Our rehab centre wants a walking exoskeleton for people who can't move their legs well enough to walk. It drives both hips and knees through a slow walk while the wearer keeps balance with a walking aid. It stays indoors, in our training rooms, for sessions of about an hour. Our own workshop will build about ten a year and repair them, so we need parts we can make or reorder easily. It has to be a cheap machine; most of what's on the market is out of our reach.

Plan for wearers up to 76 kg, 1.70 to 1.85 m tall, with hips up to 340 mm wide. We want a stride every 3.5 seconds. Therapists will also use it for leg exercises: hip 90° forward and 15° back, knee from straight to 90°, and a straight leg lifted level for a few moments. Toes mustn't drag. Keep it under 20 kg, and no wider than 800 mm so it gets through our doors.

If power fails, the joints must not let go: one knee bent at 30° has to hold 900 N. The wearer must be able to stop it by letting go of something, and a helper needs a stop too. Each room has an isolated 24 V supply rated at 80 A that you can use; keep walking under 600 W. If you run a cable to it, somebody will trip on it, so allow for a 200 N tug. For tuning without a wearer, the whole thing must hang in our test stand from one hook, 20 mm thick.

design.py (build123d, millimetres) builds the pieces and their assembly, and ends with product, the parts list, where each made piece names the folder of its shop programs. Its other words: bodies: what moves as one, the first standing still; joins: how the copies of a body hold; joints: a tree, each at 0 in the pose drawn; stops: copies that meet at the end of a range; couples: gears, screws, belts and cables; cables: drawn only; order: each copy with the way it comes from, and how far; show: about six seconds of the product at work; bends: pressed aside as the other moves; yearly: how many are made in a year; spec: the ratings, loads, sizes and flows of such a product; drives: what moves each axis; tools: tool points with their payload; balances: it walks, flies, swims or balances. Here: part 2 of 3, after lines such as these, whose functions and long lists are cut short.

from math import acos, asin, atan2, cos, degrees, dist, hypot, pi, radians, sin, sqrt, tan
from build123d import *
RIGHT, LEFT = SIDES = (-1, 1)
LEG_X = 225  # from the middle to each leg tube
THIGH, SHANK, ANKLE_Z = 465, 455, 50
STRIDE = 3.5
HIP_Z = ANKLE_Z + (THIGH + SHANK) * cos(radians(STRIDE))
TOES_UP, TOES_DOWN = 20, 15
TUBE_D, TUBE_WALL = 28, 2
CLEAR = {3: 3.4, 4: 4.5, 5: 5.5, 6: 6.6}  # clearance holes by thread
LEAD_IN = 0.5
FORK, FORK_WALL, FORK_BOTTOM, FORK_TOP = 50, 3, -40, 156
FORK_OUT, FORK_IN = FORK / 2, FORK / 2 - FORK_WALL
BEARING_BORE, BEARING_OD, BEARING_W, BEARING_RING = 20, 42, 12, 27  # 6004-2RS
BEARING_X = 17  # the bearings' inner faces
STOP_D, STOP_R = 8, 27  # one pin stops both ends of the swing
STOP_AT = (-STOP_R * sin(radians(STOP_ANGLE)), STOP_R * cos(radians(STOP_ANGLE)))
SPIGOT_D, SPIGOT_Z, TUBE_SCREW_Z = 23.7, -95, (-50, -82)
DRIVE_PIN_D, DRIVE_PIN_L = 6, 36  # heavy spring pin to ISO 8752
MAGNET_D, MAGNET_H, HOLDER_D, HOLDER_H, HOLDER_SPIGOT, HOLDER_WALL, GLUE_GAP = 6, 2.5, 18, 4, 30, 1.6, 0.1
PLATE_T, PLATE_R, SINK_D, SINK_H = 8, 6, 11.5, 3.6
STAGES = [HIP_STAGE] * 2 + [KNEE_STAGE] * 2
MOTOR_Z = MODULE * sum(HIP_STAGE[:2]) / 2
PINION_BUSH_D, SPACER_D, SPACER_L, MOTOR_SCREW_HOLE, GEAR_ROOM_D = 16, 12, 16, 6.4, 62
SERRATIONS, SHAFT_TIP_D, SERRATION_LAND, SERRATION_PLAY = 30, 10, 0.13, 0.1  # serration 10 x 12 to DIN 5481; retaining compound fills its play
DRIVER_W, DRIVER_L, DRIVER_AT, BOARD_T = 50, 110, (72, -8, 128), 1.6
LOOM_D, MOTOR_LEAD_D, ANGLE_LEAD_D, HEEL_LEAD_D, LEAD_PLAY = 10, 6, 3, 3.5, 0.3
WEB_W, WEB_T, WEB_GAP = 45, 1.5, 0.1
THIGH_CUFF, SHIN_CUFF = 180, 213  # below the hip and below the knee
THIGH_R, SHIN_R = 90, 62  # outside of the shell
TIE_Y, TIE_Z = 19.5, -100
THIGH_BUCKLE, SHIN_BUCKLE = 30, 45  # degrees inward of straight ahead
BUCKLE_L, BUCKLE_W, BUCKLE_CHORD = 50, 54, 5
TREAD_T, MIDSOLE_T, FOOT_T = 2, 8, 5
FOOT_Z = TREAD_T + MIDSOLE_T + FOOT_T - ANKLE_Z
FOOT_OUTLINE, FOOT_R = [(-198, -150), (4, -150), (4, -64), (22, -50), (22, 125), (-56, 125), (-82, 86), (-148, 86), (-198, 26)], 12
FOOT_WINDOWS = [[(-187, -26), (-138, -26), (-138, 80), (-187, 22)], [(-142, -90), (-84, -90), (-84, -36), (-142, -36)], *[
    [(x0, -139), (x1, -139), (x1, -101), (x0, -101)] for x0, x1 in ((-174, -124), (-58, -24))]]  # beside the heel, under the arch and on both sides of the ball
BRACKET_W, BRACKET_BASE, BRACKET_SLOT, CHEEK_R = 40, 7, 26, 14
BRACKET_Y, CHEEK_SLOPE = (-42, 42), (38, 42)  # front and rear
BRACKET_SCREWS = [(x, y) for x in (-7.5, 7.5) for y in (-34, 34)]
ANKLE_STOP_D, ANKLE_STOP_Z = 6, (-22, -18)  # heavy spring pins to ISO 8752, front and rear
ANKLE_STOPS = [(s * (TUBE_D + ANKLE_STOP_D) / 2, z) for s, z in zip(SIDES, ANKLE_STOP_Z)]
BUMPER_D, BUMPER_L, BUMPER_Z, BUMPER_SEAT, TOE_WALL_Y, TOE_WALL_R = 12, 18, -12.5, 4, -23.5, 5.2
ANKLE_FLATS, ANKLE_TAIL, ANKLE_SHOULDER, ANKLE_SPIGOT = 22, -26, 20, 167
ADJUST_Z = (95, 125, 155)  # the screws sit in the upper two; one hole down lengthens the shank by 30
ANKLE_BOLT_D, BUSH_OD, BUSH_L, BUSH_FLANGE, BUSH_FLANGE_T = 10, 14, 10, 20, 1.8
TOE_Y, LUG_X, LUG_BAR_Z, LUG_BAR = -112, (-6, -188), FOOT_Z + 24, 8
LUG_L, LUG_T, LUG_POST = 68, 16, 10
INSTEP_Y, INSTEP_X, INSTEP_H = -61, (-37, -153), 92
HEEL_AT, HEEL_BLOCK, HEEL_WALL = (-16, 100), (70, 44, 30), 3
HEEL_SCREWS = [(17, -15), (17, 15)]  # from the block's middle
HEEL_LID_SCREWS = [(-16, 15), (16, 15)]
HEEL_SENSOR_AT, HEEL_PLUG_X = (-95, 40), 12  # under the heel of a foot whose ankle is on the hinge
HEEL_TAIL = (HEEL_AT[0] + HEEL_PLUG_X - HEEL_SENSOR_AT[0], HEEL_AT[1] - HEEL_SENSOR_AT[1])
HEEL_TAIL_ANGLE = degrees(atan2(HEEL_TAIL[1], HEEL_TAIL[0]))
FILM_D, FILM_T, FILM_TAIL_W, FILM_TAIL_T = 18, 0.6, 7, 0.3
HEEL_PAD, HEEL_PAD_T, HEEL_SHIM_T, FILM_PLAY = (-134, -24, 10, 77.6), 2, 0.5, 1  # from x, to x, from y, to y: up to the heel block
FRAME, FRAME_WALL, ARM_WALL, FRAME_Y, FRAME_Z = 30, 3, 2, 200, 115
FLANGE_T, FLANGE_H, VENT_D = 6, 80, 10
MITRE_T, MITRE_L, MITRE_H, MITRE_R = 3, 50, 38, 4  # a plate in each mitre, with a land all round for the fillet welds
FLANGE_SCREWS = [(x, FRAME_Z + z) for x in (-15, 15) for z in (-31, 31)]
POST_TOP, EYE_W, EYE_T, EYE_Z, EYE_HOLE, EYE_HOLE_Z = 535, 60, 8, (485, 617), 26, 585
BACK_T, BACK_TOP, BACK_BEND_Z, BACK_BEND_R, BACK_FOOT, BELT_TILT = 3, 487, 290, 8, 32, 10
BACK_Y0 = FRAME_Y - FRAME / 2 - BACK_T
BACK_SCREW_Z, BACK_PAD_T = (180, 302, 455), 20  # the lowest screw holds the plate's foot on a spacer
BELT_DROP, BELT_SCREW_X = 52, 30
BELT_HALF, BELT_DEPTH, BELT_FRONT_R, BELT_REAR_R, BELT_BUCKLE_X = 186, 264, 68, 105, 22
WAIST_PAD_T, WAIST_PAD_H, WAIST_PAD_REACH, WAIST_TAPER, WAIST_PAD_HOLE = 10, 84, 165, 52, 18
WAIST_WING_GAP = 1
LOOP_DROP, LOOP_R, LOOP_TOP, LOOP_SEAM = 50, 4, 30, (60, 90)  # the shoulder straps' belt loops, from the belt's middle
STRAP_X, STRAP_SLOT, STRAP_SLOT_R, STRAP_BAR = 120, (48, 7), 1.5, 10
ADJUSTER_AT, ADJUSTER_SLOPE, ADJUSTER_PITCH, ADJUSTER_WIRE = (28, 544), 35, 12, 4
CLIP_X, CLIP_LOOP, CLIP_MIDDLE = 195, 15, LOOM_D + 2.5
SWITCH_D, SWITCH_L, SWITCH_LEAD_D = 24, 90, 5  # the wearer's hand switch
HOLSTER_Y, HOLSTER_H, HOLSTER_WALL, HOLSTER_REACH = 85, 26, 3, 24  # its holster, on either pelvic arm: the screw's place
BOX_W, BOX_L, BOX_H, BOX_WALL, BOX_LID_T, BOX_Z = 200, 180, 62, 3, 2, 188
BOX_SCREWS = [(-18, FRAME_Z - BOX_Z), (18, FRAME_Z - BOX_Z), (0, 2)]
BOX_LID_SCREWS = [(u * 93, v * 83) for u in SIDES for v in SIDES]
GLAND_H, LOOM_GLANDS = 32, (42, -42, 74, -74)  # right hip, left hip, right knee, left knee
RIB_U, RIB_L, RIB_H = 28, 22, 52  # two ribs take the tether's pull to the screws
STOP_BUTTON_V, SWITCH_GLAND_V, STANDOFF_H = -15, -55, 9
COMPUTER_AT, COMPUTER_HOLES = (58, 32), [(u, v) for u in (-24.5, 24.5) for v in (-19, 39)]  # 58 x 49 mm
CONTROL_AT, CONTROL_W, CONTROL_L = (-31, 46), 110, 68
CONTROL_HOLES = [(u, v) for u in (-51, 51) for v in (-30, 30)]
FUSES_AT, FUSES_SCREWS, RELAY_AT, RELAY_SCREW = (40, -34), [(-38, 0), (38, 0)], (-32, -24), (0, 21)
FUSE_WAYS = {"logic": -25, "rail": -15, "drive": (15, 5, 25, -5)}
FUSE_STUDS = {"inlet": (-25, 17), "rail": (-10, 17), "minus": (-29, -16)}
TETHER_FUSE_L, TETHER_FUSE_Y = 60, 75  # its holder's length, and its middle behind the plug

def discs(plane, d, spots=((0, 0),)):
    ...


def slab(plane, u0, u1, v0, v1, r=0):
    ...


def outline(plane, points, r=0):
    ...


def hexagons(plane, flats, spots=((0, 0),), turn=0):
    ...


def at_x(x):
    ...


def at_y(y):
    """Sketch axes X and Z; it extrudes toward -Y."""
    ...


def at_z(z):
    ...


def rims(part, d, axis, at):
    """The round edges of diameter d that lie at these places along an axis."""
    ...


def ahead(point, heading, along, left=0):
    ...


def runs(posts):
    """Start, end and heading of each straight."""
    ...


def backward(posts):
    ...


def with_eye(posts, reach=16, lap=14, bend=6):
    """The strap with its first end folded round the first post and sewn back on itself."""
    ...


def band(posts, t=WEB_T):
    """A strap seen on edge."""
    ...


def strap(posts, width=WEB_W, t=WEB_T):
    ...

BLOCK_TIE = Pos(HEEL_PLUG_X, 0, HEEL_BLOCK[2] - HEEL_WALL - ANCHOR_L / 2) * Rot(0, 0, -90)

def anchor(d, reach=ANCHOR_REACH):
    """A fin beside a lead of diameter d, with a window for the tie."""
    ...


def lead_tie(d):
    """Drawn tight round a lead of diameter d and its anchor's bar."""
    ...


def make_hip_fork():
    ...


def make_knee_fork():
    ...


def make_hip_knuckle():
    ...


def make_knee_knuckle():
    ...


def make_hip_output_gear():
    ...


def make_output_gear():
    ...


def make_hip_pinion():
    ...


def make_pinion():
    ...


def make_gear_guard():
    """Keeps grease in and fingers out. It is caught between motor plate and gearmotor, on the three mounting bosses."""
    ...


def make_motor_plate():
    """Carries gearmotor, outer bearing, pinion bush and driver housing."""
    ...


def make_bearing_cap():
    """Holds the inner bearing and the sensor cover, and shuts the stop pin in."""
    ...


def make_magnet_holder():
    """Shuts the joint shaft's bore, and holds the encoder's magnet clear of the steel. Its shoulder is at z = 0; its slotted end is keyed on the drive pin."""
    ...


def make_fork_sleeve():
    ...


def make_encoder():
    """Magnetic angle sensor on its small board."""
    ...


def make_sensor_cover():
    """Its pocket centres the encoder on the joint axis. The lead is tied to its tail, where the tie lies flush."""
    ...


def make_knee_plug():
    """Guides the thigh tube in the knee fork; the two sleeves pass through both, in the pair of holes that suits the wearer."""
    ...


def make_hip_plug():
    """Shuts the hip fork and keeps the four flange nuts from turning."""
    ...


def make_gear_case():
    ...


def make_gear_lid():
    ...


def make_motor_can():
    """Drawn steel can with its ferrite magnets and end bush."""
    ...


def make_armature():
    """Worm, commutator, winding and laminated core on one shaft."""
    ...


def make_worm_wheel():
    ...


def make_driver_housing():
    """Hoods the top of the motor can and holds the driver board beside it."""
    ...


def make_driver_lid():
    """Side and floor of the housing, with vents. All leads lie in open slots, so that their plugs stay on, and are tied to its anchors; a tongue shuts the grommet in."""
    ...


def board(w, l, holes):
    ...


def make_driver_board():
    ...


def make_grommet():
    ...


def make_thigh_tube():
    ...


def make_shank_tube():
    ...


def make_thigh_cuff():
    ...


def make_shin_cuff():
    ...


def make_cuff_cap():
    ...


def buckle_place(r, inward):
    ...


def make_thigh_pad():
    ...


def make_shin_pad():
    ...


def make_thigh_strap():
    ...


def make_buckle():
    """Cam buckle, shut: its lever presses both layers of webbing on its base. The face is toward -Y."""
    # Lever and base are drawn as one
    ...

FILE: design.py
def make_cable_tie():
    """Round the thigh tube and the knee loom behind it."""
    with BuildPart() as p:
        for grow, mode in ((1.2, Mode.ADD), (0, Mode.SUBTRACT)):
            big, small = TUBE_D / 2 + grow, LOOM_D / 2 + 0.3 + grow
            _, _, heading = runs([(0, 0, big), (0, TIE_Y, small)])[0]
            side = [ahead((0, 0), heading, 0, -big), ahead((0, TIE_Y), heading, 0, -small)]
            with BuildSketch():
                Circle(big)
                with Locations((0, TIE_Y)):
                    Circle(small)
                Polygon(*side, *[(-x, y) for x, y in side[::-1]], align=None)
            extrude(amount=2.4, both=True, mode=mode)
        extrude(slab(Plane.XY, -3, 3, TIE_Y + LOOM_D / 2 + 0.8, TIE_Y + LOOM_D / 2 + 6), 3.5, both=True)
    return p.part


def make_adjuster():
    """Three-bar wire slide; the bars lie along Z."""
    # The teeth on its bars are left out
    half, r = WEB_W / 2 + 1 + ADJUSTER_WIRE / 2, ADJUSTER_WIRE / 2
    with BuildPart() as p:
        extrude(discs(Plane.XY, ADJUSTER_WIRE, [(k * ADJUSTER_PITCH, 0) for k in (-1, 0, 1)]), half, both=True)
        for s in SIDES:
            with BuildSketch(at_z(s * half)):
                SlotCenterToCenter(2 * ADJUSTER_PITCH, ADJUSTER_WIRE + 2)
            extrude(amount=r, both=True)
    return p.part


# ---- Ankle and foot
def tail_outline(plane):
    """The ankle knuckle from the side: each slanted face meets its stop pin at the end of the swing."""
    r = TUBE_D / 2
    rear, front = ahead((0, 0), -TOES_UP, r), ahead((0, 0), 180 + TOES_DOWN, r)
    with BuildSketch(plane) as s:
        with BuildLine():
            Polyline((-r, 0), (-r, ANKLE_SHOULDER), (r, ANKLE_SHOULDER), (r, 0))
            RadiusArc((r, 0), rear, r)
            Polyline(rear, (rear[0] + (ANKLE_TAIL - rear[1]) * tan(radians(TOES_UP)), ANKLE_TAIL), (front[0] - (ANKLE_TAIL - front[1]) * tan(radians(TOES_DOWN)), ANKLE_TAIL), front)
            RadiusArc(front, (-r, 0), r)
        make_face()
    return s.sketch


FLATS_TOP = CHEEK_R + 2


def make_ankle_knuckle():
    with BuildPart() as p:
        extrude(discs(at_z(ANKLE_TAIL), TUBE_D), ANKLE_SHOULDER - ANKLE_TAIL)
        extrude(tail_outline(at_x(0)), TUBE_D, both=True, mode=Mode.INTERSECT)
        for s in SIDES:
            extrude(slab(at_x(s * ANKLE_FLATS / 2), -TUBE_D, TUBE_D, ANKLE_TAIL, FLATS_TOP), s * TUBE_D, mode=Mode.SUBTRACT)
        extrude(discs(at_z(ANKLE_SHOULDER), SPIGOT_D), ANKLE_SPIGOT - ANKLE_SHOULDER)
        chamfer(rims(p, SPIGOT_D, Axis.Z, [ANKLE_SPIGOT]), 1)
        extrude(discs(at_x(0), BUSH_OD), TUBE_D, both=True, mode=Mode.SUBTRACT)
        extrude(discs(at_x(0), 6, [(0, z) for z in ADJUST_Z[1:]]), TUBE_D, both=True, mode=Mode.SUBTRACT)
    return p.part


BUSH_PRESS, BUSH_BORE = 0.04, ANKLE_BOLT_D + 0.05


def make_ankle_bush():
    r, bore = (BUSH_OD + BUSH_PRESS) / 2, BUSH_BORE / 2
    with BuildPart() as p:
        revolve(outline(Plane.XZ, [(bore, -BUSH_L), (r - LEAD_IN, -BUSH_L), (r, LEAD_IN - BUSH_L), (r, 0), (BUSH_FLANGE / 2, 0), (BUSH_FLANGE / 2, BUSH_FLANGE_T), (bore, BUSH_FLANGE_T)]), Axis.Z)
    return p.part


def cheek_outline(plane):
    tops = [ahead((0, 0), 90 - s * slope, CHEEK_R) for s, slope in zip(SIDES, CHEEK_SLOPE)]
    knees = [(end, z - abs(end - y) * tan(radians(slope))) for end, (y, z), slope in zip(BRACKET_Y, tops, CHEEK_SLOPE)]
    with BuildSketch(plane) as s:
        with BuildLine():
            Polyline(tops[0], knees[0], (BRACKET_Y[0], FOOT_Z), (BRACKET_Y[1], FOOT_Z), knees[1], tops[1])
            ThreePointArc(tops[1], (0, CHEEK_R), tops[0])
        make_face()
    return s.sketch


def bracket_slot(plane, inset=0, r=TOE_WALL_R):
    return slab(plane, inset - BRACKET_SLOT / 2, BRACKET_SLOT / 2 - inset, TOE_WALL_Y + inset, BRACKET_Y[1] + 20 - inset, r)


BRACKET_TAP_L = 12


def make_ankle_bracket():
    """The wall between its cheeks seats the toe lift bumper."""
    with BuildPart() as p:
        extrude(cheek_outline(at_x(0)), BRACKET_W / 2, both=True)
        extrude(bracket_slot(at_z(FOOT_Z + BRACKET_BASE)), 2 * CHEEK_R - FOOT_Z, mode=Mode.SUBTRACT)
        extrude(discs(at_x(0), ANKLE_BOLT_D), BRACKET_W, both=True, mode=Mode.SUBTRACT)
        extrude(discs(at_x(0), ANKLE_STOP_D, ANKLE_STOPS), BRACKET_W, both=True, mode=Mode.SUBTRACT)
        extrude(discs(at_y(TOE_WALL_Y), BUMPER_D, [(0, BUMPER_Z)]), BUMPER_SEAT, mode=Mode.SUBTRACT)
        extrude(discs(at_z(FOOT_Z), 5, BRACKET_SCREWS), BRACKET_TAP_L, mode=Mode.SUBTRACT)
    return p.part


def make_ankle_bolt():
    """ISO 7379 shoulder screw 10 x 40, M8."""
    with BuildPart() as p:
        extrude(discs(Plane.XY, 16), 7)
        extrude(discs(Plane.XY, ANKLE_BOLT_D - 0.03), -BRACKET_W - 0.2)
        extrude(discs(Plane.XY, 8), -BRACKET_W - 13)
        chamfer(rims(p, 16, Axis.Z, [7]) + rims(p, 8, Axis.Z, [-BRACKET_W - 13]), 0.8)
        extrude(hexagons(at_z(7), 5), -4, mode=Mode.SUBTRACT)
    return p.part


LUG_SCREWS = [(x, TOE_Y + s * (LUG_L - LUG_POST) / 2) for x in LUG_X for s in SIDES]
BLOCK_SCREWS = [(HEEL_AT[0] + x, HEEL_AT[1] + y) for x, y in HEEL_SCREWS]


def make_foot_plate():
    """Origin on its middle plane, so that one plate serves both feet."""
    with BuildPart() as p:
        extrude(outline(Plane.XY, FOOT_OUTLINE, FOOT_R), FOOT_T / 2, both=True)
        for corners in FOOT_WINDOWS:
            extrude(outline(Plane.XY, corners, 6), FOOT_T, both=True, mode=Mode.SUBTRACT)
        for d, spots in ((CLEAR[5], BRACKET_SCREWS), (CLEAR[4], LUG_SCREWS + BLOCK_SCREWS)):
            extrude(discs(Plane.XY, d, spots), FOOT_T, both=True, mode=Mode.SUBTRACT)
        with BuildSketch():
            with Locations(*[(x, INSTEP_Y) for x in INSTEP_X]):
                SlotOverall(WEB_W + 6, 5, rotation=90)
        extrude(amount=FOOT_T, both=True, mode=Mode.SUBTRACT)
    return p.part


def sole_outline():
    """Its openings keep the screws under the foot plate in reach."""
    with BuildSketch() as s:
        add(outline(Plane.XY, FOOT_OUTLINE, FOOT_R))
        with Locations(*LUG_SCREWS, *BLOCK_SCREWS):
            Circle(4.5, mode=Mode.SUBTRACT)
        with Locations(*{(0, y) for _, y in BRACKET_SCREWS}):
            SlotOverall(26, 11, mode=Mode.SUBTRACT)
    return s.sketch


def make_midsole():
    """The instep strap passes through its window."""
    with BuildPart() as p:
        extrude(sole_outline(), MIDSOLE_T / 2, both=True)
        extrude(slab(Plane.XY, INSTEP_X[1] - 3, INSTEP_X[0] + 3, INSTEP_Y - WEB_W / 2 - 2, INSTEP_Y + WEB_W / 2 + 2, 2), MIDSOLE_T, both=True, mode=Mode.SUBTRACT)
    return p.part


def make_tread():
    with BuildPart() as p:
        extrude(sole_outline(), TREAD_T / 2, both=True)
    return p.part


def make_strap_lug():
    """Two posts and a bar for the toe strap. Origin in the middle of its foot."""
    bar_z = LUG_BAR_Z - FOOT_Z
    with BuildPart() as p:
        for s in SIDES:
            with BuildSketch(at_y(s * (LUG_L - LUG_POST) / 2)):
                with Locations((0, (bar_z + LUG_T / 2) / 2)):
                    Rectangle(LUG_T, bar_z + LUG_T / 2)
                chamfer(vertices().group_by(Axis.Y)[-1], 4)
            extrude(amount=LUG_POST / 2, both=True)
        extrude(slab(at_y(0), -LUG_T / 2, LUG_T / 2, 0, bar_z - 10), LUG_L / 2, both=True)
        extrude(discs(at_y(0), LUG_BAR, [(0, bar_z)]), LUG_L / 2, both=True)
        extrude(discs(Plane.XY, 5, [(0, y - TOE_Y) for _, y in LUG_SCREWS[:2]]), 9, mode=Mode.SUBTRACT)
    return p.part


def make_heel_block():
    """Shields the heel sensor's plug and anchors its lead. Origin in the middle of its foot; it is open toward +X."""
    (l, w, h), wall = HEEL_BLOCK, HEEL_WALL
    with BuildPart() as p:
        with BuildSketch(at_x(-l / 2)):
            with Locations((0, h / 2)):
                Rectangle(w, h)
            chamfer(vertices().group_by(Axis.Y)[-1], 3)
        extrude(amount=l)
        half = [(wall - l / 2, w / 2 - wall), (2, w / 2 - wall), (11, 10), (l, 10)]
        extrude(outline(Plane.XY, half + [(x, -y) for x, y in half[::-1]]), h - wall, mode=Mode.SUBTRACT)
        extrude(slab(Plane.XY, wall - l / 2, -10, -w, w), 1.2, mode=Mode.SUBTRACT)  # the sensor's tail passes under the front wall
        r = HEEL_LEAD_D / 2
        extrude(slab(at_z(h), HEEL_PLUG_X - r, l, -r - LEAD_PLAY, r + LEAD_PLAY, r), -wall, mode=Mode.SUBTRACT)
        add(BLOCK_TIE * anchor(HEEL_LEAD_D, HEEL_PLUG_X + l / 2 - wall))
        extrude(discs(Plane.XY, 5, HEEL_SCREWS), 9, mode=Mode.SUBTRACT)
        extrude(discs(at_x(l / 2), 2.3, HEEL_LID_SCREWS), -9, mode=Mode.SUBTRACT)
    return p.part


def make_heel_lid():
    l, w, h = HEEL_BLOCK
    with BuildPart() as p:
        with BuildSketch(at_x(l / 2)):
            with Locations((0, h / 2)):
                Rectangle(w, h)
            chamfer(vertices().group_by(Axis.Y)[-1], 3)
            with Locations(*HEEL_LID_SCREWS):
                Circle(CLEAR[3] / 2, mode=Mode.SUBTRACT)
        extrude(amount=HEEL_WALL)
    return p.part


def make_heel_sensor():
    """Force-sensing resistor with its tail and two-pole plug. Origin under the plug; the tail runs toward -X."""
    x = -hypot(*HEEL_TAIL)
    with BuildPart() as p:
        extrude(discs(Plane.XY, FILM_D, [(x, 0)]), FILM_T)
        extrude(slab(Plane.XY, x, 0, -FILM_TAIL_W / 2, FILM_TAIL_W / 2), FILM_TAIL_T)
        extrude(slab(Plane.XY, -8, 8, -4, 4), 6)
    return p.part


def make_heel_shim():
    """Sensor and tail lie sunk in its cut-out; it carries the heel round them."""
    with BuildPart() as p:
        with BuildSketch():
            add(slab(Plane.XY, *HEEL_PAD, 3))
            with Locations(HEEL_SENSOR_AT):
                Circle(FILM_D / 2 + FILM_PLAY, mode=Mode.SUBTRACT)
                Rectangle(hypot(*HEEL_TAIL), FILM_TAIL_W + 2 * FILM_PLAY, rotation=HEEL_TAIL_ANGLE, align=(Align.MIN, Align.CENTER), mode=Mode.SUBTRACT)
        extrude(amount=HEEL_SHIM_T / 2, both=True)
    return p.part


def make_heel_pad():
    """Covers sensor and tail. It is glued to the shim alone, so that the shoe's scrubbing and grit never reach the film."""
    with BuildPart() as p:
        extrude(slab(Plane.XY, *HEEL_PAD, 3), HEEL_PAD_T / 2, both=True)
    return p.part


# The foot straps are drawn in the plane X, Z of the foot
EYE_R = ADJUSTER_WIRE / 2 + WEB_T / 2
TOE_SLOPE, TOE_SLIDE = 143, 52  # from the outer lug to the middle of the adjuster
TOE_BARS = [ahead((LUG_X[0], LUG_BAR_Z), TOE_SLOPE, TOE_SLIDE + k * ADJUSTER_PITCH) for k in (1, 0, -1)]


def toe_strap_path():
    """Sewn round the inner lug, woven through the adjuster, round the outer lug and back through it."""
    lug, layer = (LUG_BAR + WEB_T) / 2, WEB_T + WEB_GAP
    there = [(LUG_X[1], LUG_BAR_Z, -lug), (-112, 5, -50), *[(*bar, r) for bar, r in zip(TOE_BARS, (-EYE_R, EYE_R + layer, -EYE_R))]]
    back = [(x, y, layer - r) for x, y, r in there[:1:-1]]
    _, end, heading = runs(there)[1]
    return with_eye([*there, (LUG_X[0], LUG_BAR_Z, lug), *back, (*ahead(end, heading, -18, layer), 0)], 24)


def instep_path():
    """Under the plate, up through both slots, and closed on top with hook and loop tape."""
    (outer, inner), top, r, low = INSTEP_X, FOOT_Z + INSTEP_H, 40, FOOT_Z - FOOT_T - WEB_T / 2 + 2.5
    layer = WEB_T + WEB_GAP
    return [(outer - r, top, 0), (inner + r, top - r, r), (inner + 2.5, low, 2.5), (outer - 2.5, low, 2.5), (outer - r - layer, top - r, r + layer), (inner + r, top + layer, 0)]


def make_toe_strap():
    return strap(toe_strap_path())


def make_instep_strap():
    return strap(instep_path())


# ---- Back frame
def frame_tube(plane, wall=FRAME_WALL):
    with BuildSketch(plane) as s:
        Rectangle(FRAME, FRAME)
        Rectangle(FRAME - 2 * wall, FRAME - 2 * wall, mode=Mode.SUBTRACT)
    return s.sketch


ARM_L = FRAME_Y - FORK_OUT - FLANGE_T
MITRE_SETBACK = MITRE_T / 2 / cos(radians(45))  # each tube ends this far short of the corner
RIVET_NUT = {5: (7, 12), 6: (9, 15)}  # hole and length by thread
REAR_BAR_HOLES = [-u for u, _ in BOX_SCREWS[:2]] + [s * CLIP_X for s in SIDES]


def make_rear_bar():
    """Mitred at both ends. Origin in its middle."""
    h, end = FRAME / 2, LEG_X - MITRE_SETBACK
    with BuildPart() as p:
        extrude(frame_tube(at_x(0)), LEG_X + h, both=True)
        extrude(outline(Plane.XY, [(-end + h, -h), (end - h, -h), (end + h, h), (-end - h, h)]), FRAME, both=True, mode=Mode.INTERSECT)
        extrude(discs(at_y(h), RIVET_NUT[5][0], [(x, 0) for x in REAR_BAR_HOLES]), FRAME_WALL, mode=Mode.SUBTRACT)
        extrude(discs(at_z(h), VENT_D), -FRAME_WALL, mode=Mode.SUBTRACT)
    return p.part


def make_pelvic_arm():
    """Origin in the middle of the frame's corner; it runs toward -Y."""
    h = FRAME / 2
    with BuildPart() as p:
        extrude(frame_tube(at_y(h), ARM_WALL), ARM_L + h)
        extrude(outline(Plane.XY, [(-h, -ARM_L), (h, -ARM_L), (h, h - MITRE_SETBACK), (-h, -h - MITRE_SETBACK)]), FRAME, both=True, mode=Mode.INTERSECT)
        extrude(discs(at_x(h), RIVET_NUT[5][0], [(HOLSTER_Y - FRAME_Y, 0)]), -ARM_WALL, mode=Mode.SUBTRACT)
    return p.part


def make_mitre_plate():
    """Welded between arm and rear bar, it backs the walls of both where the hip's torque goes round the corner."""
    with BuildPart() as p:
        extrude(slab(Plane.XY, -MITRE_L / 2, MITRE_L / 2, -MITRE_H / 2, MITRE_H / 2, MITRE_R), MITRE_T)
        extrude(discs(Plane.XY, VENT_D), MITRE_T, mode=Mode.SUBTRACT)
    return p.part


MITRE_AT = Pos(-MITRE_SETBACK, 0, 0) * Rot(0, 0, 45) * Rot(90, 0, 0)  # on the rear bar's end, from the frame's corner
HOLSTER_TOP = FRAME / 2 + HOLSTER_WALL
HOLSTER_RING = (SWITCH_D / 2 + 2 * HOLSTER_WALL, HOLSTER_REACH)


def make_switch_holster():
    """A slit ring for the hand switch. Origin on its screw, on the arm's outer face; a lip on the arm's top keeps it from turning."""
    (x, y), wall, low = HOLSTER_RING, HOLSTER_WALL, HOLSTER_TOP - HOLSTER_H
    with BuildPart() as p:
        with BuildSketch(at_z(low)):
            add(slab(Plane.XY, 0, wall, -9, y + 6))
            add(slab(Plane.XY, 0, 2 * wall, y - 6, y + 6))
            with Locations(HOLSTER_RING):
                Circle(SWITCH_D / 2 + wall)
                Circle(SWITCH_D / 2 + 0.3, mode=Mode.SUBTRACT)
                Rectangle(SWITCH_D, SWITCH_LEAD_D + 2, align=(Align.MIN, Align.CENTER), mode=Mode.SUBTRACT)
        extrude(amount=HOLSTER_H)
        extrude(slab(at_z(FRAME / 2 + 0.2), -8, 0, -9, y + 6), wall - 0.2)
        chamfer(rims(p, SWITCH_D + 0.6, Axis.Z, [HOLSTER_TOP]), 0.6)
        extrude(discs(at_x(0), CLEAR[5]), wall, mode=Mode.SUBTRACT)
    return p.part


def make_hand_switch():
    """Hold-to-run switch: the drives have power only while the wearer's thumb holds it half down. It straps to the handle of his walking aid. Its collar's underside is at z = 0."""
    # Button and grip are drawn as one, and its strap is left out
    r, low = SWITCH_D / 2, 14 - SWITCH_L
    with BuildPart() as p:
        revolve(outline(Plane.XZ, [(0, low - 14), (4, low - 14), (6, low), (r - 3, low), (r, low + 5), (r, 0), (r + 3, 0), (r + 3, 11), (r, 14), (8, 14), (8, 19), (6, 21), (0, 21)]), Axis.Z)
    return p.part


def make_hip_flange():
    with BuildPart() as p:
        extrude(slab(Plane.XY, -FORK_OUT, FORK_OUT, -FLANGE_H / 2, FLANGE_H / 2, 4), FLANGE_T)
        extrude(discs(Plane.XY, CLEAR[5], [(x, z - FRAME_Z) for x, z in FLANGE_SCREWS]), FLANGE_T, mode=Mode.SUBTRACT)
        extrude(discs(Plane.XY, VENT_D), FLANGE_T, mode=Mode.SUBTRACT)
    return p.part


POST_FOOT = FRAME_Z + FRAME / 2


def make_back_post():
    with BuildPart() as p:
        extrude(frame_tube(at_z(POST_FOOT)), POST_TOP - POST_FOOT)
        extrude(discs(at_y(-FRAME / 2), RIVET_NUT[6][0], [(0, z) for z in BACK_SCREW_Z]), -FRAME_WALL, mode=Mode.SUBTRACT)
        extrude(discs(at_y(FRAME / 2), RIVET_NUT[5][0], [(0, BOX_Z + BOX_SCREWS[2][1])]), FRAME_WALL, mode=Mode.SUBTRACT)
    return p.part


def make_post_cap():
    # Its ribs are drawn as they lie in the tube
    with BuildPart() as p:
        extrude(slab(Plane.XY, -FRAME / 2, FRAME / 2, -FRAME / 2, FRAME / 2, 2), 4)
        inner = FRAME / 2 - FRAME_WALL
        extrude(slab(Plane.XY, -inner, inner, -inner, inner, 2), -12)
        extrude(slab(Plane.XY, 2 - inner, inner - 2, 2 - inner, inner - 2, 1), -12, mode=Mode.SUBTRACT)
    return p.part


def make_eye_plate():
    """The frame hangs from this eye in its test stand."""
    (z0, z1), half = EYE_Z, EYE_W / 2
    with BuildPart() as p:
        extrude(outline(Plane.XY, [(-10, z0), (10, z0), (10, POST_TOP - 15), (half, POST_TOP + 15), (half, z1), (-half, z1), (-half, POST_TOP + 15), (-10, POST_TOP - 15)], 4), EYE_T)
        extrude(discs(Plane.XY, EYE_HOLE, [(0, EYE_HOLE_Z)]), EYE_T, mode=Mode.SUBTRACT)
    return p.part


# Back plate: drawn flat-on, X across, Y up from its bend, Z forward from its rear face
BACK_UP = BACK_TOP - BACK_BEND_Z
BACK_HALF = [(62, 0), (62, BACK_UP - 100), (STRAP_X + 36, BACK_UP - 36), (STRAP_X + 36, BACK_UP)]
BACK_WINDOWS, BACK_WINDOW_R = [(s * 31, 76, 30, 96) for s in SIDES], 10  # middle and size
BACK_TAB = (SPACER_L - (2 * BACK_BEND_R + BACK_T) * (1 - cos(radians(BELT_TILT)))) / sin(radians(BELT_TILT))
TAB_HALF = [(62, 0), (62, -BELT_DROP - 10), (22, 6 - BACK_TAB), (22, -BACK_TAB)]
FOOT_HALF = [(22, 0), (22, -BACK_FOOT)]
STRAP_SLOT_Y = BACK_UP - STRAP_BAR - STRAP_SLOT[1] / 2
TAB_PLANE = Plane((0, 0, BACK_T + BACK_BEND_R)).rotated((-BELT_TILT, 0, 0)).offset(-BACK_T - BACK_BEND_R)
FOOT_BEND = TAB_PLANE.from_local_coords((0, -BACK_TAB, -BACK_BEND_R))
FOOT_PLANE = Plane(FOOT_BEND).offset(BACK_BEND_R)


def both_halves(plane, half, r):
    """A symmetric outline, rounded at all corners but those on a bend."""
    points = half + [(-x, y) for x, y in half[::-1]]
    with BuildSketch(plane) as s:
        Polygon(*(points if half[-1][1] > 0 else points[::-1]), align=None)
        fillet([v for v in s.vertices() if min(abs(v.Y), abs(v.Y + BACK_TAB)) > 1e-6], r)
    return s.sketch


def make_back_plate():
    """Its lower tab is bent forward into the small of the back, and carries the belt; the foot below it is screwed to the post."""
    # Its cut edges, which hands and straps meet, are broken by BACK_EDGE_BREAK and drawn square
    with BuildPart() as p:
        extrude(both_halves(Plane.XY, BACK_HALF, 8), BACK_T)
        revolve(slab(Plane.XZ, -BACK_HALF[0][0], BACK_HALF[0][0], 0, BACK_T), Axis((0, 0, BACK_T + BACK_BEND_R), (-1, 0, 0)), BELT_TILT)
        extrude(both_halves(TAB_PLANE, TAB_HALF, 8), BACK_T)
        extrude(discs(TAB_PLANE, CLEAR[5], [(s * BELT_SCREW_X, -BELT_DROP) for s in SIDES]), BACK_T, mode=Mode.SUBTRACT)
        revolve(slab(Plane(FOOT_PLANE.origin, x_dir=(1, 0, 0), z_dir=(0, -1, 0)), -FOOT_HALF[0][0], FOOT_HALF[0][0], 0, BACK_T), Axis(FOOT_BEND, (-1, 0, 0)), BELT_TILT)
        extrude(both_halves(FOOT_PLANE, FOOT_HALF, 8), BACK_T)
        extrude(discs(Plane.XY, CLEAR[6], [(0, z - BACK_BEND_Z) for z in BACK_SCREW_Z]), SPACER_L + BACK_T, mode=Mode.SUBTRACT)
        for x, y, w, l in BACK_WINDOWS:
            extrude(slab(Plane.XY, x - w / 2, x + w / 2, y - l / 2, y + l / 2, BACK_WINDOW_R), BACK_T, mode=Mode.SUBTRACT)
        with BuildSketch():
            with Locations(*[(s * STRAP_X, STRAP_SLOT_Y) for s in SIDES]):
                RectangleRounded(*STRAP_SLOT, STRAP_SLOT_R)
        extrude(amount=BACK_T, mode=Mode.SUBTRACT)
    return p.part


def make_back_pad():
    half = [(53, 26), (53, BACK_UP - 98), (88, BACK_UP - 74), (88, BACK_UP - 4)]
    with BuildPart() as p:
        extrude(outline(Plane.XY, half + [(-x, y) for x, y in half[::-1]], 15), BACK_PAD_T)
        extrude(discs(Plane.XY, 20, [(0, BACK_SCREW_Z[-1] - BACK_BEND_Z)]), BACK_PAD_T, mode=Mode.SUBTRACT)
    return p.part


# ---- Harness. The belt's origin is on the tab's front face, with -Y forward.
def belt_path():
    rear, front, layer = -WEB_T / 2, -BELT_DEPTH, WEB_T + WEB_GAP
    corners = [(BELT_HALF - BELT_FRONT_R, front + BELT_FRONT_R, BELT_FRONT_R), (BELT_HALF - BELT_REAR_R, rear - BELT_REAR_R, BELT_REAR_R)]
    start = BELT_BUCKLE_X - BUCKLE_L / 2
    return [(start, front, 0), *corners, *[(-x, y, r) for x, y, r in corners[::-1]], (start - 30, front - 10, -10), (start - 10, front - layer + 10, 10), (start + 80, front - layer, 0)]


def waist_pad_path():
    """Only its back is glued to the belt, which is drawn tight over its two loose wings."""
    inset = (WEB_T + WAIST_PAD_T) / 2
    x, y, r = belt_path()[2]
    wing = [(BELT_HALF - inset - WAIST_WING_GAP, -WAIST_PAD_REACH, 0), (x - WAIST_WING_GAP, y, r - inset)]
    return wing + [(-x, y, r) for x, y, r in wing[::-1]]


BELT_HOLES = [(s * BELT_SCREW_X, 0) for s in SIDES]


def make_belt():
    with BuildPart() as p:
        extrude(band(belt_path()), WEB_W / 2, both=True)
        extrude(discs(at_y(0), CLEAR[5], BELT_HOLES), WEB_T, mode=Mode.SUBTRACT)
    return p.part


def make_waist_pad():
    with BuildPart() as p:
        extrude(band(waist_pad_path(), WAIST_PAD_T), WAIST_PAD_H / 2, both=True)
        for s in SIDES:
            corner = [(-WAIST_PAD_REACH, s * WEB_W / 2), (WAIST_TAPER - WAIST_PAD_REACH, s * WAIST_PAD_H / 2), (-WAIST_PAD_REACH, s * WAIST_PAD_H / 2)]
            extrude(outline(at_x(0), corner), BELT_HALF, both=True, mode=Mode.SUBTRACT)
        extrude(discs(at_y(0), WAIST_PAD_HOLE, BELT_HOLES), WEB_T + WAIST_PAD_T, mode=Mode.SUBTRACT)
    return p.part


BACK_AT = Plane((0, BACK_Y0 + BACK_T, BACK_BEND_Z), x_dir=(1, 0, 0), z_dir=(0, -1, 0)).location
BELT_AT = BACK_AT * TAB_PLANE.location * Pos(0, -BELT_DROP, BACK_T) * Rot(-90, 0, 0)
# The shoulder straps are drawn in the plane y, z of the back frame
SHOULDER_BARS = [ahead(ADJUSTER_AT, ADJUSTER_SLOPE, s * ADJUSTER_PITCH) for s in SIDES]


def rear_strap_path():
    bar = (BACK_Y0 + BACK_T / 2, BACK_TOP - STRAP_BAR + 2.6)
    r = 3 + WEB_T / 2
    posts = [(*bar, r), (bar[0] + r - 48, BACK_TOP + 39, 48), (*ahead(SHOULDER_BARS[1], ADJUSTER_SLOPE, 33, EYE_R - 35), 35), (*SHOULDER_BARS[1], EYE_R)]
    return backward(with_eye(backward(with_eye(posts, 32, 13))))

def front_strap_path():
    """From its pull loop round the adjuster's middle bar, down the chest and back up in a sewn loop, through which the belt slides.
    The loaded strand pinches the free one on the front bar."""
    _, y, z = (BELT_AT * Pos(0, -BELT_DEPTH - WEB_T, 0)).position
    bar, down, layer, r = SHOULDER_BARS[0], 270 - BELT_TILT, WEB_T + WEB_GAP, 40
    shoulder = ahead(bar, 180 + ADJUSTER_SLOPE, 28, r + EYE_R + layer)
    chest = [(-115, 150, 150), (LOOP_DROP - LOOP_R, LOOP_R, LOOP_R), (-LOOP_TOP, 2 * LOOP_R - 20, 20), (-LOOP_SEAM[0], layer + 20, -20), (-LOOP_SEAM[1], layer, 0)]
    loaded = [(*ADJUSTER_AT, -EYE_R), (*bar, -EYE_R - layer), (*shoulder, r), *[(*ahead((y, z), down, along, left), bend) for along, left, bend in chest]]
    start, _, heading = runs(loaded)[2]
    loop = [(36, -layer - 20, -20), (98, -32, -7), (34, -2 * layer - 12, 12), (2, -2 * layer, 0)]
    free = [(*bar, -EYE_R), (*shoulder, r + layer), *[(*ahead(start, heading, along, left), bend) for along, left, bend in loop]]
    return backward(free) + loaded


def make_rear_shoulder_strap():
    return strap(rear_strap_path())


def make_front_shoulder_strap():
    return strap(front_strap_path())


# ---- Control box
COMPUTER_POSTS = [(COMPUTER_AT[0] + u, COMPUTER_AT[1] + v) for u, v in COMPUTER_HOLES]
CONTROL_POSTS = [(CONTROL_AT[0] + u, CONTROL_AT[1] + v) for u, v in CONTROL_HOLES]
POWER_POSTS = [(FUSES_AT[0] + u, FUSES_AT[1] + v) for u, v in FUSES_SCREWS] + [(RELAY_AT[0] + RELAY_SCREW[0], RELAY_AT[1] + RELAY_SCREW[1])]


def make_control_box():
    w, l, wall = BOX_W / 2, BOX_L / 2, BOX_WALL
    with BuildPart() as p:
        extrude(slab(Plane.XY, -w, w, -l, l, 7), BOX_H)
        extrude(slab(at_z(wall), wall - w, w - wall, wall - l, l - wall, 4), BOX_H, mode=Mode.SUBTRACT)
        extrude(discs(Plane.XY, 11, BOX_LID_SCREWS), BOX_H)
        extrude(discs(Plane.XY, 7, CONTROL_POSTS + COMPUTER_POSTS + POWER_POSTS), STANDOFF_H)
        extrude(slab(Plane.XY, FUSES_AT[0] - 30, FUSES_AT[0] + 30, FUSES_AT[1] - 2, FUSES_AT[1] + 2), STANDOFF_H)
        extrude(discs(Plane.XY, 10, [RELAY_AT]), STANDOFF_H)
        for s in SIDES:
            extrude(outline(at_x(s * RIB_U), [(wall - l, wall), (wall + RIB_L - l, wall), (wall - l, RIB_H)]), wall / 2, both=True)
        extrude(discs(at_z(STANDOFF_H), 2.3, CONTROL_POSTS + POWER_POSTS), -8.4, mode=Mode.SUBTRACT)
        extrude(discs(at_z(STANDOFF_H), 3.5, COMPUTER_POSTS), -6.5, mode=Mode.SUBTRACT)
        extrude(discs(at_z(BOX_H), 2.3, BOX_LID_SCREWS), -9, mode=Mode.SUBTRACT)
        extrude(discs(Plane.XY, CLEAR[5], BOX_SCREWS), wall, mode=Mode.SUBTRACT)
        extrude(discs(at_y(-l), 16.4, [(u, GLAND_H) for u in LOOM_GLANDS]), -wall, mode=Mode.SUBTRACT)
        extrude(discs(at_y(-l), 25.4, [(0, GLAND_H)]), -wall, mode=Mode.SUBTRACT)
        extrude(discs(at_x(-w), 22.4, [(STOP_BUTTON_V, GLAND_H)]), wall, mode=Mode.SUBTRACT)
        extrude(discs(at_x(-w), 12.4, [(SWITCH_GLAND_V, GLAND_H)]), wall, mode=Mode.SUBTRACT)
    return p.part


def make_control_lid():
    with BuildPart() as p:
        extrude(slab(Plane.XY, -BOX_W / 2, BOX_W / 2, -BOX_L / 2, BOX_L / 2, 7), BOX_LID_T)
        chamfer(p.faces().sort_by(Axis.Z)[-1].edges(), 0.8)
        with BuildSketch():
            with Locations((0, -55), (0, 55)):
                with GridLocations(10, 0, 13, 1):
                    SlotOverall(30, 3, rotation=90)
            with Locations(*BOX_LID_SCREWS):
                Circle(CLEAR[3] / 2)
        extrude(amount=BOX_LID_T, mode=Mode.SUBTRACT)
    return p.part


def make_control_board():
    return board(CONTROL_W, CONTROL_L, CONTROL_HOLES)


def make_computer():
    """Single-board computer 85 x 56 with its header, processor and ports."""
    with BuildPart() as p:
        extrude(slab(Plane.XY, -28, 28, -42.5, 42.5, 3), 1.4)
        extrude(discs(Plane.XY, 2.75, COMPUTER_HOLES), 1.4, mode=Mode.SUBTRACT)
        for u0, u1, v0, v1, h in ((-27, -22, -15, 35, 10), (-9, 5, 8, 22, 3), (-26, -12, -42, -26, 17), (-8, 6, -42, -26, 17), (10, 26, -42, -23, 15), (18, 28, 3, 18, 7)):
            extrude(slab(Plane.XY, u0, u1, v0, v1), h)
    return p.part


def make_fuse_block():
    """Six blade fuses and a minus bus. The plus bus is split: the logic's way has its own stud, the other five share one."""
    with BuildPart() as p:
        extrude(slab(Plane.XY, -43, 43, -20, 20, 4), 3)
        extrude(slab(Plane.XY, -32, 32, -20, 20, 2), 18)
        for u in (FUSE_WAYS["logic"], FUSE_WAYS["rail"], *FUSE_WAYS["drive"]):
            extrude(slab(Plane.XY, u - 2, u + 2, -2, 9), 26)
        extrude(discs(Plane.XY, 5, FUSE_STUDS.values()), 22)
        extrude(discs(Plane.XY, CLEAR[3], FUSES_SCREWS), 3, mode=Mode.SUBTRACT)
    return p.part


def make_relay():
    with BuildPart() as p:
        extrude(slab(Plane.XY, -14, 14, -14, 14, 2), 26)
        extrude(slab(Plane.XY, -7, 7, 0, RELAY_SCREW[1] + 6, 3), 3)
        for u0, u1, v0, v1 in ((-5, 5, -9.6, -8.4), (-5, 5, 8.4, 9.6), (-9, -8.2, -3, 3), (8.2, 9, -3, 3)):
            extrude(slab(Plane.XY, u0, u1, v0, v1), 34)
        extrude(discs(Plane.XY, CLEAR[3], [RELAY_SCREW]), 3, mode=Mode.SUBTRACT)
    return p.part


def make_stop_button():
    """Latching mushroom button for a 22 mm hole; the panel's face is at z = 0."""
    # Knob and body are drawn as one
    with BuildPart() as p:
        revolve(outline(Plane.XZ, [(0, -34), (10, -34), (10, -12), (11, -12), (11, 0), (15, 0), (15, 8), (9, 10), (9, 16), (20, 18), (20, 25), (14, 30), (0, 31)]), Axis.Z)
    return p.part


def make_tether_plug():
    with BuildPart() as p:
        extrude(slab(Plane.XY, -18, 18, -48, 0, 3), 16)
        for s in SIDES:
            extrude(slab(at_y(-48), s * 8 - 6, s * 8 + 6, 3, 13), -16, mode=Mode.SUBTRACT)
    return p.part


def make_tether_fuse():
    """In-line holder with a bolted fuse in the plus core; the minus core runs through beside it."""
    with BuildPart() as p:
        extrude(slab(Plane.XY, -14, 14, -TETHER_FUSE_L / 2, TETHER_FUSE_L / 2, 4), 20)
        chamfer(p.faces().sort_by(Axis.Z)[-1].edges(), 2)
    return p.part


def make_cable_clip():
    """P-clip for two looms side by side; it lies on z = 0 with its loop toward +Y."""
    with BuildPart() as p:
        with BuildSketch(at_x(0)):
            with Locations((CLIP_LOOP, CLIP_MIDDLE)):
                SlotOverall(2 * CLIP_MIDDLE, LOOM_D + 4, rotation=90)
            with Locations((4, 0.75)):
                Rectangle(20, 1.5)
            with Locations((CLIP_LOOP, CLIP_MIDDLE)):
                SlotOverall(2 * CLIP_MIDDLE - 3, LOOM_D + 1, rotation=90, mode=Mode.SUBTRACT)
        extrude(amount=6, both=True)
        extrude(discs(Plane.XY, CLEAR[5]), 1.5, mode=Mode.SUBTRACT)
    return p.part


# ---- Standard parts
def screw(d, length, head, socket, tip=None):
    """head: its outline (r, z) from the bearing face to the top."""
    tip = tip or (0.4 * d, 0.1 * d)
    top = head[-1][1]
    with BuildPart() as p:
        revolve(outline(Plane.XZ, [(0, -length), (tip[0], -length), (d / 2, tip[1] - length), *head, (0, top)]), Axis.Z)
        if socket:
            extrude(hexagons(at_z(top), socket), -0.4 * d, mode=Mode.SUBTRACT)
        else:
            with BuildSketch(at_z(top)):
                Rectangle(0.9 * d, 0.2 * d)
                Rectangle(0.2 * d, 0.9 * d)
            extrude(amount=-0.45 * d, mode=Mode.SUBTRACT)
    return p.part


def cap_screw(d, length):
    r, key = {5: (4.25, 4)}[d]
    return screw(d, length, [(d / 2, 0), (r, 0), (r, 0.9 * d), (0.9 * r, d)], key)


def button_screw(d, length):
    r, key = {3: (2.85, 2), 4: (3.8, 2.5), 5: (4.75, 3), 6: (5.25, 4)}[d]
    return screw(d, length, [(d / 2, 0), (r, 0), (r, 0.08 * d), (0.9 * r, 0.22 * d), (0.7 * r, 0.42 * d), (0.5 * r, 0.55 * d)], key)


def pan_screw(d, length, pointed=True):
    r, h = {2.5: (2.5, 2.1), 2.9: (2.75, 2.4)}[d]
    return screw(d, length, [(d / 2, 0), (r, 0), (r, 0.55 * h), (0.65 * r, h)], None, (0.1 * d, 0.8 * d) if pointed else None)


def nut(d, flats, h, collar=0):
    with BuildPart() as p:
        extrude(hexagons(Plane.XY, flats), h)
        if collar:
            extrude(discs(Plane.XY, 0.92 * flats), h + collar)
        extrude(discs(Plane.XY, d), h + collar, mode=Mode.SUBTRACT)
    return p.part


def ring(bore, d, h):
    with BuildPart() as p:
        with BuildSketch():
            Circle(d / 2)
            Circle(bore / 2, mode=Mode.SUBTRACT)
        extrude(amount=h)
    return p.part


def dowel(d, length, edge=None):
    with BuildPart() as p:
        extrude(discs(Plane.XY, d), length)
        chamfer(p.edges().filter_by(GeomType.CIRCLE), edge or 0.1 * d)
    return p.part


def spring_pin(d, length):
    # Drawn as it sits in its hole, without its slot
    with BuildPart() as p:
        add(dowel(d, length))
        extrude(discs(Plane.XY, 0.6 * d), length, mode=Mode.SUBTRACT)
    return p.part


def rivet_nut(d):
    """Flush head at z = 0, thread in the far half."""
    # The bulge behind the wall is left out
    hole, length = RIVET_NUT[d]
    with BuildPart() as p:
        extrude(discs(Plane.XY, hole), -length)
        extrude(discs(Plane.XY, d), -length, mode=Mode.SUBTRACT)
        extrude(discs(Plane.XY, d + 0.6), -d, mode=Mode.SUBTRACT)
    return p.part


def gland(d, flats, cable):
    with BuildPart() as p:
        extrude(discs(at_z(-8), d), 15)
        extrude(hexagons(Plane.XY, flats), 3.5)
        revolve(outline(Plane.XZ, [(0, 5.5), (0.56 * flats, 5.5), (0.56 * flats, flats), (0.4 * flats, flats + 6), (0, flats + 6)]), Axis.Z)
        extrude(discs(at_z(-8), cable), flats + 14, mode=Mode.SUBTRACT)
    return p.part


# ---- Places. Joints are numbered 1 right hip, 2 left hip, 3 right knee, 4 left knee; pairs 1 right, 2 left.
def outward(side):
    return Rot(0, 0, 0 if side == LEFT else 180)


def flipped(side):
    return Rot(0, 0 if side == LEFT else 180, 0)


def facing(point, direction):
    """A standard part with its +z along this direction."""
    return Plane(point, z_dir=direction).location


OUT, IN, REAR, FRONT, UP, DOWN = (1, 0, 0), (-1, 0, 0), (0, 1, 0), (0, -1, 0), (0, 0, 1), (0, 0, -1)
PELVIS = Pos(0, 0, HIP_Z)
HIPS = [PELVIS * Pos(s * LEG_X, 0, 0) for s in SIDES]
THIGHS = [at * Rot(s * STRIDE, 0, 0) for s, at in zip(SIDES, HIPS)]
KNEES = [at * Pos(0, 0, -THIGH) for at in THIGHS]
ANKLES = [at * Pos(0, 0, -SHANK) for at in KNEES]
FEET = [at * Rot(-s * STRIDE, 0, 0) for s, at in zip(SIDES, ANKLES)]
LINKS = THIGHS + KNEES
DRIVES = [at * outward(s) for s, at in zip(SIDES * 2, HIPS + KNEES)]  # all four motors are of one hand
SHAFTS = [at * outward(s) for s, at in zip(SIDES * 2, LINKS)]
MOTORS = [at * Pos(0, 0, MOTOR_Z) for at in DRIVES]
PINIONS = [at * Rot((180 + large * (90 - swung)) / small - 90, 0, 0) for at, (small, large, _), swung in zip(MOTORS, STAGES, (STRIDE, STRIDE, 0, 0))]
BACKWARD = Rot(0, 0, 180)  # knees flex to the rear
FORKS = HIPS + [at * BACKWARD for at in KNEES]
CUFFS = [at * Pos(0, 0, -z) * flipped(s) for s, at, z in zip(SIDES * 2, LINKS, (THIGH_CUFF, THIGH_CUFF, SHIN_CUFF, SHIN_CUFF))]
BUCKLES = [at * buckle_place(*size) for at, size in zip(CUFFS, [(THIGH_R, THIGH_BUCKLE)] * 2 + [(SHIN_R, SHIN_BUCKLE)] * 2)]
DRIVER = Pos(DRIVER_AT) * Rot(90, 0, 0)
HEELS = [at * Pos(s * HEEL_AT[0], HEEL_AT[1], FOOT_Z) * outward(s) for s, at in zip(SIDES, FEET)]
TOES = [at * Pos(0, TOE_Y, 0) * outward(s) * Rot(90, 0, 0) for s, at in zip(SIDES, FEET)]
SHOULDERS = [PELVIS * at_x(s * STRAP_X).location for s in SIDES]
BACK, BELT = PELVIS * BACK_AT, PELVIS * BELT_AT
FRAME_REAR = FRAME_Y + FRAME / 2
BOX = PELVIS * Plane((0, FRAME_REAR, BOX_Z), x_dir=IN, z_dir=REAR).location
CLIPS = [PELVIS * Plane((s * CLIP_X, FRAME_REAR, FRAME_Z), x_dir=OUT, z_dir=REAR).location for s in SIDES]
STOP_BUTTON = BOX * facing((-BOX_W / 2, STOP_BUTTON_V, GLAND_H), IN)
SWITCH_GLAND = BOX * facing((-BOX_W / 2, SWITCH_GLAND_V, GLAND_H), IN)
HOLSTER = PELVIS * Pos(LEG_X + FRAME / 2, HOLSTER_Y, FRAME_Z)
HAND_SWITCH = HOLSTER * Pos(*HOLSTER_RING, HOLSTER_TOP)
HEEL_SENSORS = [at * Pos(HEEL_PLUG_X, 0, 0) * Rot(0, 0, s * HEEL_TAIL_ANGLE) for s, at in zip(SIDES, HEELS)]
BACK_SEATS = [BACK_Y0 - SPACER_L, BACK_Y0, BACK_Y0]
TETHER_PLUG = Pos(135, -590, 0) * Rot(0, 0, -15)
TETHER_FUSE = TETHER_PLUG * Pos(0, TETHER_FUSE_Y, 0)


def under_feet(spots, z):
    return [at * facing((s * x, y, z), DOWN) for s, at in zip(SIDES, FEET) for x, y in spots]


def soles(z):
    return [at * Pos(0, 0, z) * flipped(s) for s, at in zip(SIDES, FEET)]


if __name__ == "__main__":
    hip_fork, knee_fork, hip_knuckle, knee_knuckle = make_hip_fork(), make_knee_fork(), make_hip_knuckle(), make_knee_knuckle()
    hip_gear, hip_pinion, output_gear, pinion, gear_guard = make_hip_output_gear(), make_hip_pinion(), make_output_gear(), make_pinion(), make_gear_guard()
    pinion_bush, spacer = ring(SHAFT_TIP_D + 0.02, PINION_BUSH_D + 0.03, PLATE_T), ring(6.4, SPACER_D, SPACER_L)
    motor_plate, bearing_cap, magnet_holder, sensor_cover = make_motor_plate(), make_bearing_cap(), make_magnet_holder(), make_sensor_cover()
    gear_case, gear_lid, motor_can, armature, worm_wheel = make_gear_case(), make_gear_lid(), make_motor_can(), make_armature(), make_worm_wheel()
    encoder, magnet, hip_plug, knee_plug = make_encoder(), dowel(MAGNET_D, MAGNET_H, 0.2), make_hip_plug(), make_knee_plug()
    housing, driver_lid, driver_board, grommet = make_driver_housing(), make_driver_lid(), make_driver_board(), make_grommet()
    outer_ring, inner_ring = ring(BEARING_RING, BEARING_OD, BEARING_W), ring(BEARING_BORE, BEARING_RING, BEARING_W)
    thigh_tube, shank_tube, cable_tie = make_thigh_tube(), make_shank_tube(), make_cable_tie()
    thigh_cuff, shin_cuff, cuff_cap, thigh_pad, shin_pad = make_thigh_cuff(), make_shin_cuff(), make_cuff_cap(), make_thigh_pad(), make_shin_pad()
    thigh_strap, buckle, adjuster = make_thigh_strap(), make_buckle(), make_adjuster()
    ankle_knuckle, ankle_bush, ankle_bracket, ankle_bolt = make_ankle_knuckle(), make_ankle_bush(), make_ankle_bracket(), make_ankle_bolt()
    foot_plate, midsole, tread, strap_lug = make_foot_plate(), make_midsole(), make_tread(), make_strap_lug()
    heel_block, heel_lid, heel_sensor, heel_shim, heel_pad = make_heel_block(), make_heel_lid(), make_heel_sensor(), make_heel_shim(), make_heel_pad()
    loom_tie, motor_tie, angle_tie, heel_tie = (lead_tie(d) for d in (LOOM_D, MOTOR_LEAD_D, ANGLE_LEAD_D, HEEL_LEAD_D))
    toe_strap, instep_strap = make_toe_strap(), make_instep_strap()
    pelvic_arm, mitre_plate, hip_flange, cable_clip = make_pelvic_arm(), make_mitre_plate(), make_hip_flange(), make_cable_clip()
    rear_strap, front_strap = make_rear_shoulder_strap(), make_front_shoulder_strap()
    stop_pin, drive_pin, ankle_pin = dowel(STOP_D, FORK), spring_pin(DRIVE_PIN_D, DRIVE_PIN_L), spring_pin(ANKLE_STOP_D, BRACKET_W)
    m6x20, m6x30, m6x35, m6x60, m6x65 = (button_screw(6, length) for length in (20, 30, 35, 60, 65))
    m5x12, m5x16, m5x18, m5x16_cap = *(button_screw(5, length) for length in (12, 16, 18)), cap_screw(5, 16)
    m4x12, m4x14, m3x6, m25x6 = button_screw(4, 12), button_screw(4, 14), button_screw(3, 6), pan_screw(2.5, 6, pointed=False)
    st29, m5_rivet_nut, m6_rivet_nut, fork_sleeve = pan_screw(2.9, 9.5), rivet_nut(5), rivet_nut(6), make_fork_sleeve()
    m5_nut, m6_nut, m8_nut = nut(5, 8, 4.7, 1.5), nut(6, 10, 5.2, 1.8), nut(8, 13, 6.8, 2.4)
    m6_washer, back_washer, bumper = ring(6.4, 12, 1.6), ring(6.4, 18, 1.6), dowel(BUMPER_D, BUMPER_L, LEAD_IN)
    m25_insert, m4_insert, m5_insert = (ring(d, d + 1, -h) for d, h in ((2.5, 4), (4, 6), (5, 8)))
    m5_washer, m8_washer, loom_gland, gland_nut = ring(5.3, 15, 1.2), ring(8.4, 16, 1.6), gland(16, 19, LOOM_D + 0.4), nut(16, 20, 4)
    bearing_places = [facing((x, 0, 0), OUT) for x in (BEARING_X, -BEARING_X - BEARING_W)]

    assembly = Compound(children=[
        PELVIS * Pos(0, FRAME_Y, FRAME_Z) * make_rear_bar(),  # Rear bar-1
        *[PELVIS * Pos(s * LEG_X, FRAME_Y, FRAME_Z) * flipped(s) * MITRE_AT * mitre_plate for s in SIDES],  # Mitre plate
        *[PELVIS * Pos(s * LEG_X, FRAME_Y, FRAME_Z) * flipped(s) * pelvic_arm for s in SIDES],  # Pelvic arm
        *[at * Pos(0, FORK_OUT + FLANGE_T, FRAME_Z) * Rot(90, 0, 0) * hip_flange for at in HIPS],  # Hip flange
        PELVIS * Pos(0, FRAME_Y, 0) * make_back_post(),  # Back post-1
        PELVIS * Pos(0, FRAME_Y, POST_TOP) * make_post_cap(),  # Post cap-1
        PELVIS * Pos(0, FRAME_REAR + EYE_T, 0) * Rot(90, 0, 0) * make_eye_plate(),  # Eye plate-1
        BACK * make_back_plate(),  # Back plate-1
        BACK * Pos(0, 0, BACK_T) * make_back_pad(),  # Back pad-1
        *[PELVIS * facing((0, y, z), FRONT) * back_washer for y, z in zip(BACK_SEATS, BACK_SCREW_Z)],  # Back washer
        *[PELVIS * facing((0, BACK_Y0 - 1.6, z), FRONT) * m6x20 for z in BACK_SCREW_Z[1:]],  # Back screw, thread lock
        PELVIS * facing((0, BACK_SEATS[0] - 1.6, BACK_SCREW_Z[0]), FRONT) * m6x35,  # Tab screw, thread lock-1
        PELVIS * facing((0, BACK_Y0 + BACK_T, BACK_SCREW_Z[0]), FRONT) * spacer,  # Tab spacer-1
        *[PELVIS * facing((0, BACK_Y0 + BACK_T, z), FRONT) * m6_rivet_nut for z in BACK_SCREW_Z],  # Back rivet nut
        BELT * make_belt(),  # Belt-1
        BELT * make_waist_pad(),  # Waist pad-1
        BELT * Pos(BELT_BUCKLE_X, WEB_T / 2 - BELT_DEPTH, 0) * buckle,  # Belt buckle-1
        *[BELT * facing((x, -WEB_T, 0), FRONT) * m5_washer for x, _ in BELT_HOLES],  # Belt washer
        *[BELT * facing((x, -WEB_T - 1.2, 0), FRONT) * m5x12 for x, _ in BELT_HOLES],  # Belt screw
        *[BELT * facing((x, BACK_T, 0), REAR) * m5_nut for x, _ in BELT_HOLES],  # Belt nut
        *[at * rear_strap for at in SHOULDERS],  # Rear shoulder strap
        *[at * front_strap for at in SHOULDERS],  # Front shoulder strap
        *[at * Pos(ADJUSTER_AT) * Rot(0, 0, ADJUSTER_SLOPE) * adjuster for at in SHOULDERS],  # Shoulder adjuster
        BOX * make_control_box(),  # Control box-1
        BOX * Pos(0, 0, BOX_H) * make_control_lid(),  # Control lid-1
        *[BOX * Pos(u, v, 0) * m5_rivet_nut for u, v in BOX_SCREWS],  # Box rivet nut
        *[BOX * Pos(u, v, BOX_WALL) * m5_washer for u, v in BOX_SCREWS],  # Box washer
        *[BOX * Pos(u, v, BOX_WALL + 1.2) * m5x16 for u, v in BOX_SCREWS],  # Box screw, nylon patch
        *[BOX * Pos(u, v, BOX_H + BOX_LID_T) * st29 for u, v in BOX_LID_SCREWS],  # Box lid screw
        BOX * Pos(*CONTROL_AT, STANDOFF_H) * make_control_board(),  # Control board-1
        *[BOX * Pos(u, v, STANDOFF_H + BOARD_T) * st29 for u, v in CONTROL_POSTS],  # Control board screw
        BOX * Pos(*COMPUTER_AT, STANDOFF_H) * make_computer(),  # Computer-1
        *[BOX * Pos(u, v, STANDOFF_H) * m25_insert for u, v in COMPUTER_POSTS],  # Computer insert
        *[BOX * Pos(u, v, STANDOFF_H + 1.4) * m25x6 for u, v in COMPUTER_POSTS],  # Computer screw
        BOX * Pos(*FUSES_AT, STANDOFF_H) * make_fuse_block(),  # Fuse block-1
        BOX * Pos(*RELAY_AT, STANDOFF_H) * make_relay(),  # Motor relay-1
        *[BOX * Pos(u, v, STANDOFF_H + 3) * st29 for u, v in POWER_POSTS],  # Power screw
        STOP_BUTTON * make_stop_button(),  # Emergency stop button-1
        STOP_BUTTON * Pos(0, 0, -BOX_WALL - 5) * nut(22, 27, 5),  # Button nut-1
        SWITCH_GLAND * gland(12, 15, SWITCH_LEAD_D + 0.4),  # Switch gland-1
        SWITCH_GLAND * Pos(0, 0, -BOX_WALL - 4) * nut(12, 17, 4),  # Switch gland nut-1
        HOLSTER * make_switch_holster(),  # Switch holster-1
        HOLSTER * facing((0, 0, 0), OUT) * m5_rivet_nut,  # Holster rivet nut-1
        HOLSTER * facing((HOLSTER_WALL, 0, 0), OUT) * m5x16,  # Holster screw, nylon patch-1
        HAND_SWITCH * make_hand_switch(),  # Hand switch-1
        *[BOX * facing((u, -BOX_L / 2, GLAND_H), FRONT) * loom_gland for u in LOOM_GLANDS],  # Loom gland
        *[BOX * facing((u, BOX_WALL - BOX_L / 2, GLAND_H), REAR) * gland_nut for u in LOOM_GLANDS],  # Loom gland nut
        BOX * facing((0, -BOX_L / 2, GLAND_H), FRONT) * gland(25, 30, 14.4),  # Tether gland-1
        BOX * facing((0, BOX_WALL - BOX_L / 2, GLAND_H), REAR) * nut(25, 30, 4),  # Tether gland nut-1
        TETHER_PLUG * make_tether_plug(),  # Tether plug-1
        TETHER_FUSE * make_tether_fuse(),  # Tether fuse-1
        *[at * cable_clip for at in CLIPS],  # Cable clip
        *[at * m5_rivet_nut for at in CLIPS],  # Clip rivet nut
        *[at * Pos(0, 0, 1.5) * m5x12 for at in CLIPS],  # Clip screw, nylon patch
        *[at * hip_fork for at in FORKS[:2]],  # Hip fork
        *[at * knee_fork for at in FORKS[2:]],  # Knee fork
        *[at * hip_plug for at in HIPS],  # Hip plug
        *[at * knee_plug for at in KNEES],  # Knee plug
        *[at * facing((x, FORK_OUT + FLANGE_T, z), REAR) * m5x16_cap for at in HIPS for x, z in FLANGE_SCREWS],  # Flange screw
        *[at * Pos(x, FORK_IN, z) * Rot(90, 0, 0) * m5_nut for at in HIPS for x, z in FLANGE_SCREWS],  # Flange nut
        *[at * hip_knuckle for at in THIGHS],  # Hip knuckle
        *[at * BACKWARD * knee_knuckle for at in KNEES],  # Knee knuckle
        *[at * facing((-FORK_OUT, *STOP_AT), OUT) * stop_pin for at in FORKS],  # Stop pin
        *[at * hip_gear for at in SHAFTS[:2]],  # Hip output gear
        *[at * output_gear for at in SHAFTS[2:]],  # Output gear
        *[at * facing((0, -DRIVE_PIN_L / 2, 0), REAR) * drive_pin for at in SHAFTS],  # Drive pin
        *[at * place * outer_ring for at in DRIVES for place in bearing_places],  # Bearing outer ring
        *[at * place * inner_ring for at in SHAFTS for place in bearing_places],  # Bearing inner ring
        *[at * motor_plate for at in DRIVES],  # Motor plate
        *[at * gear_case for at in MOTORS],  # Gear case
        *[at * gear_lid for at in MOTORS],  # Gear lid
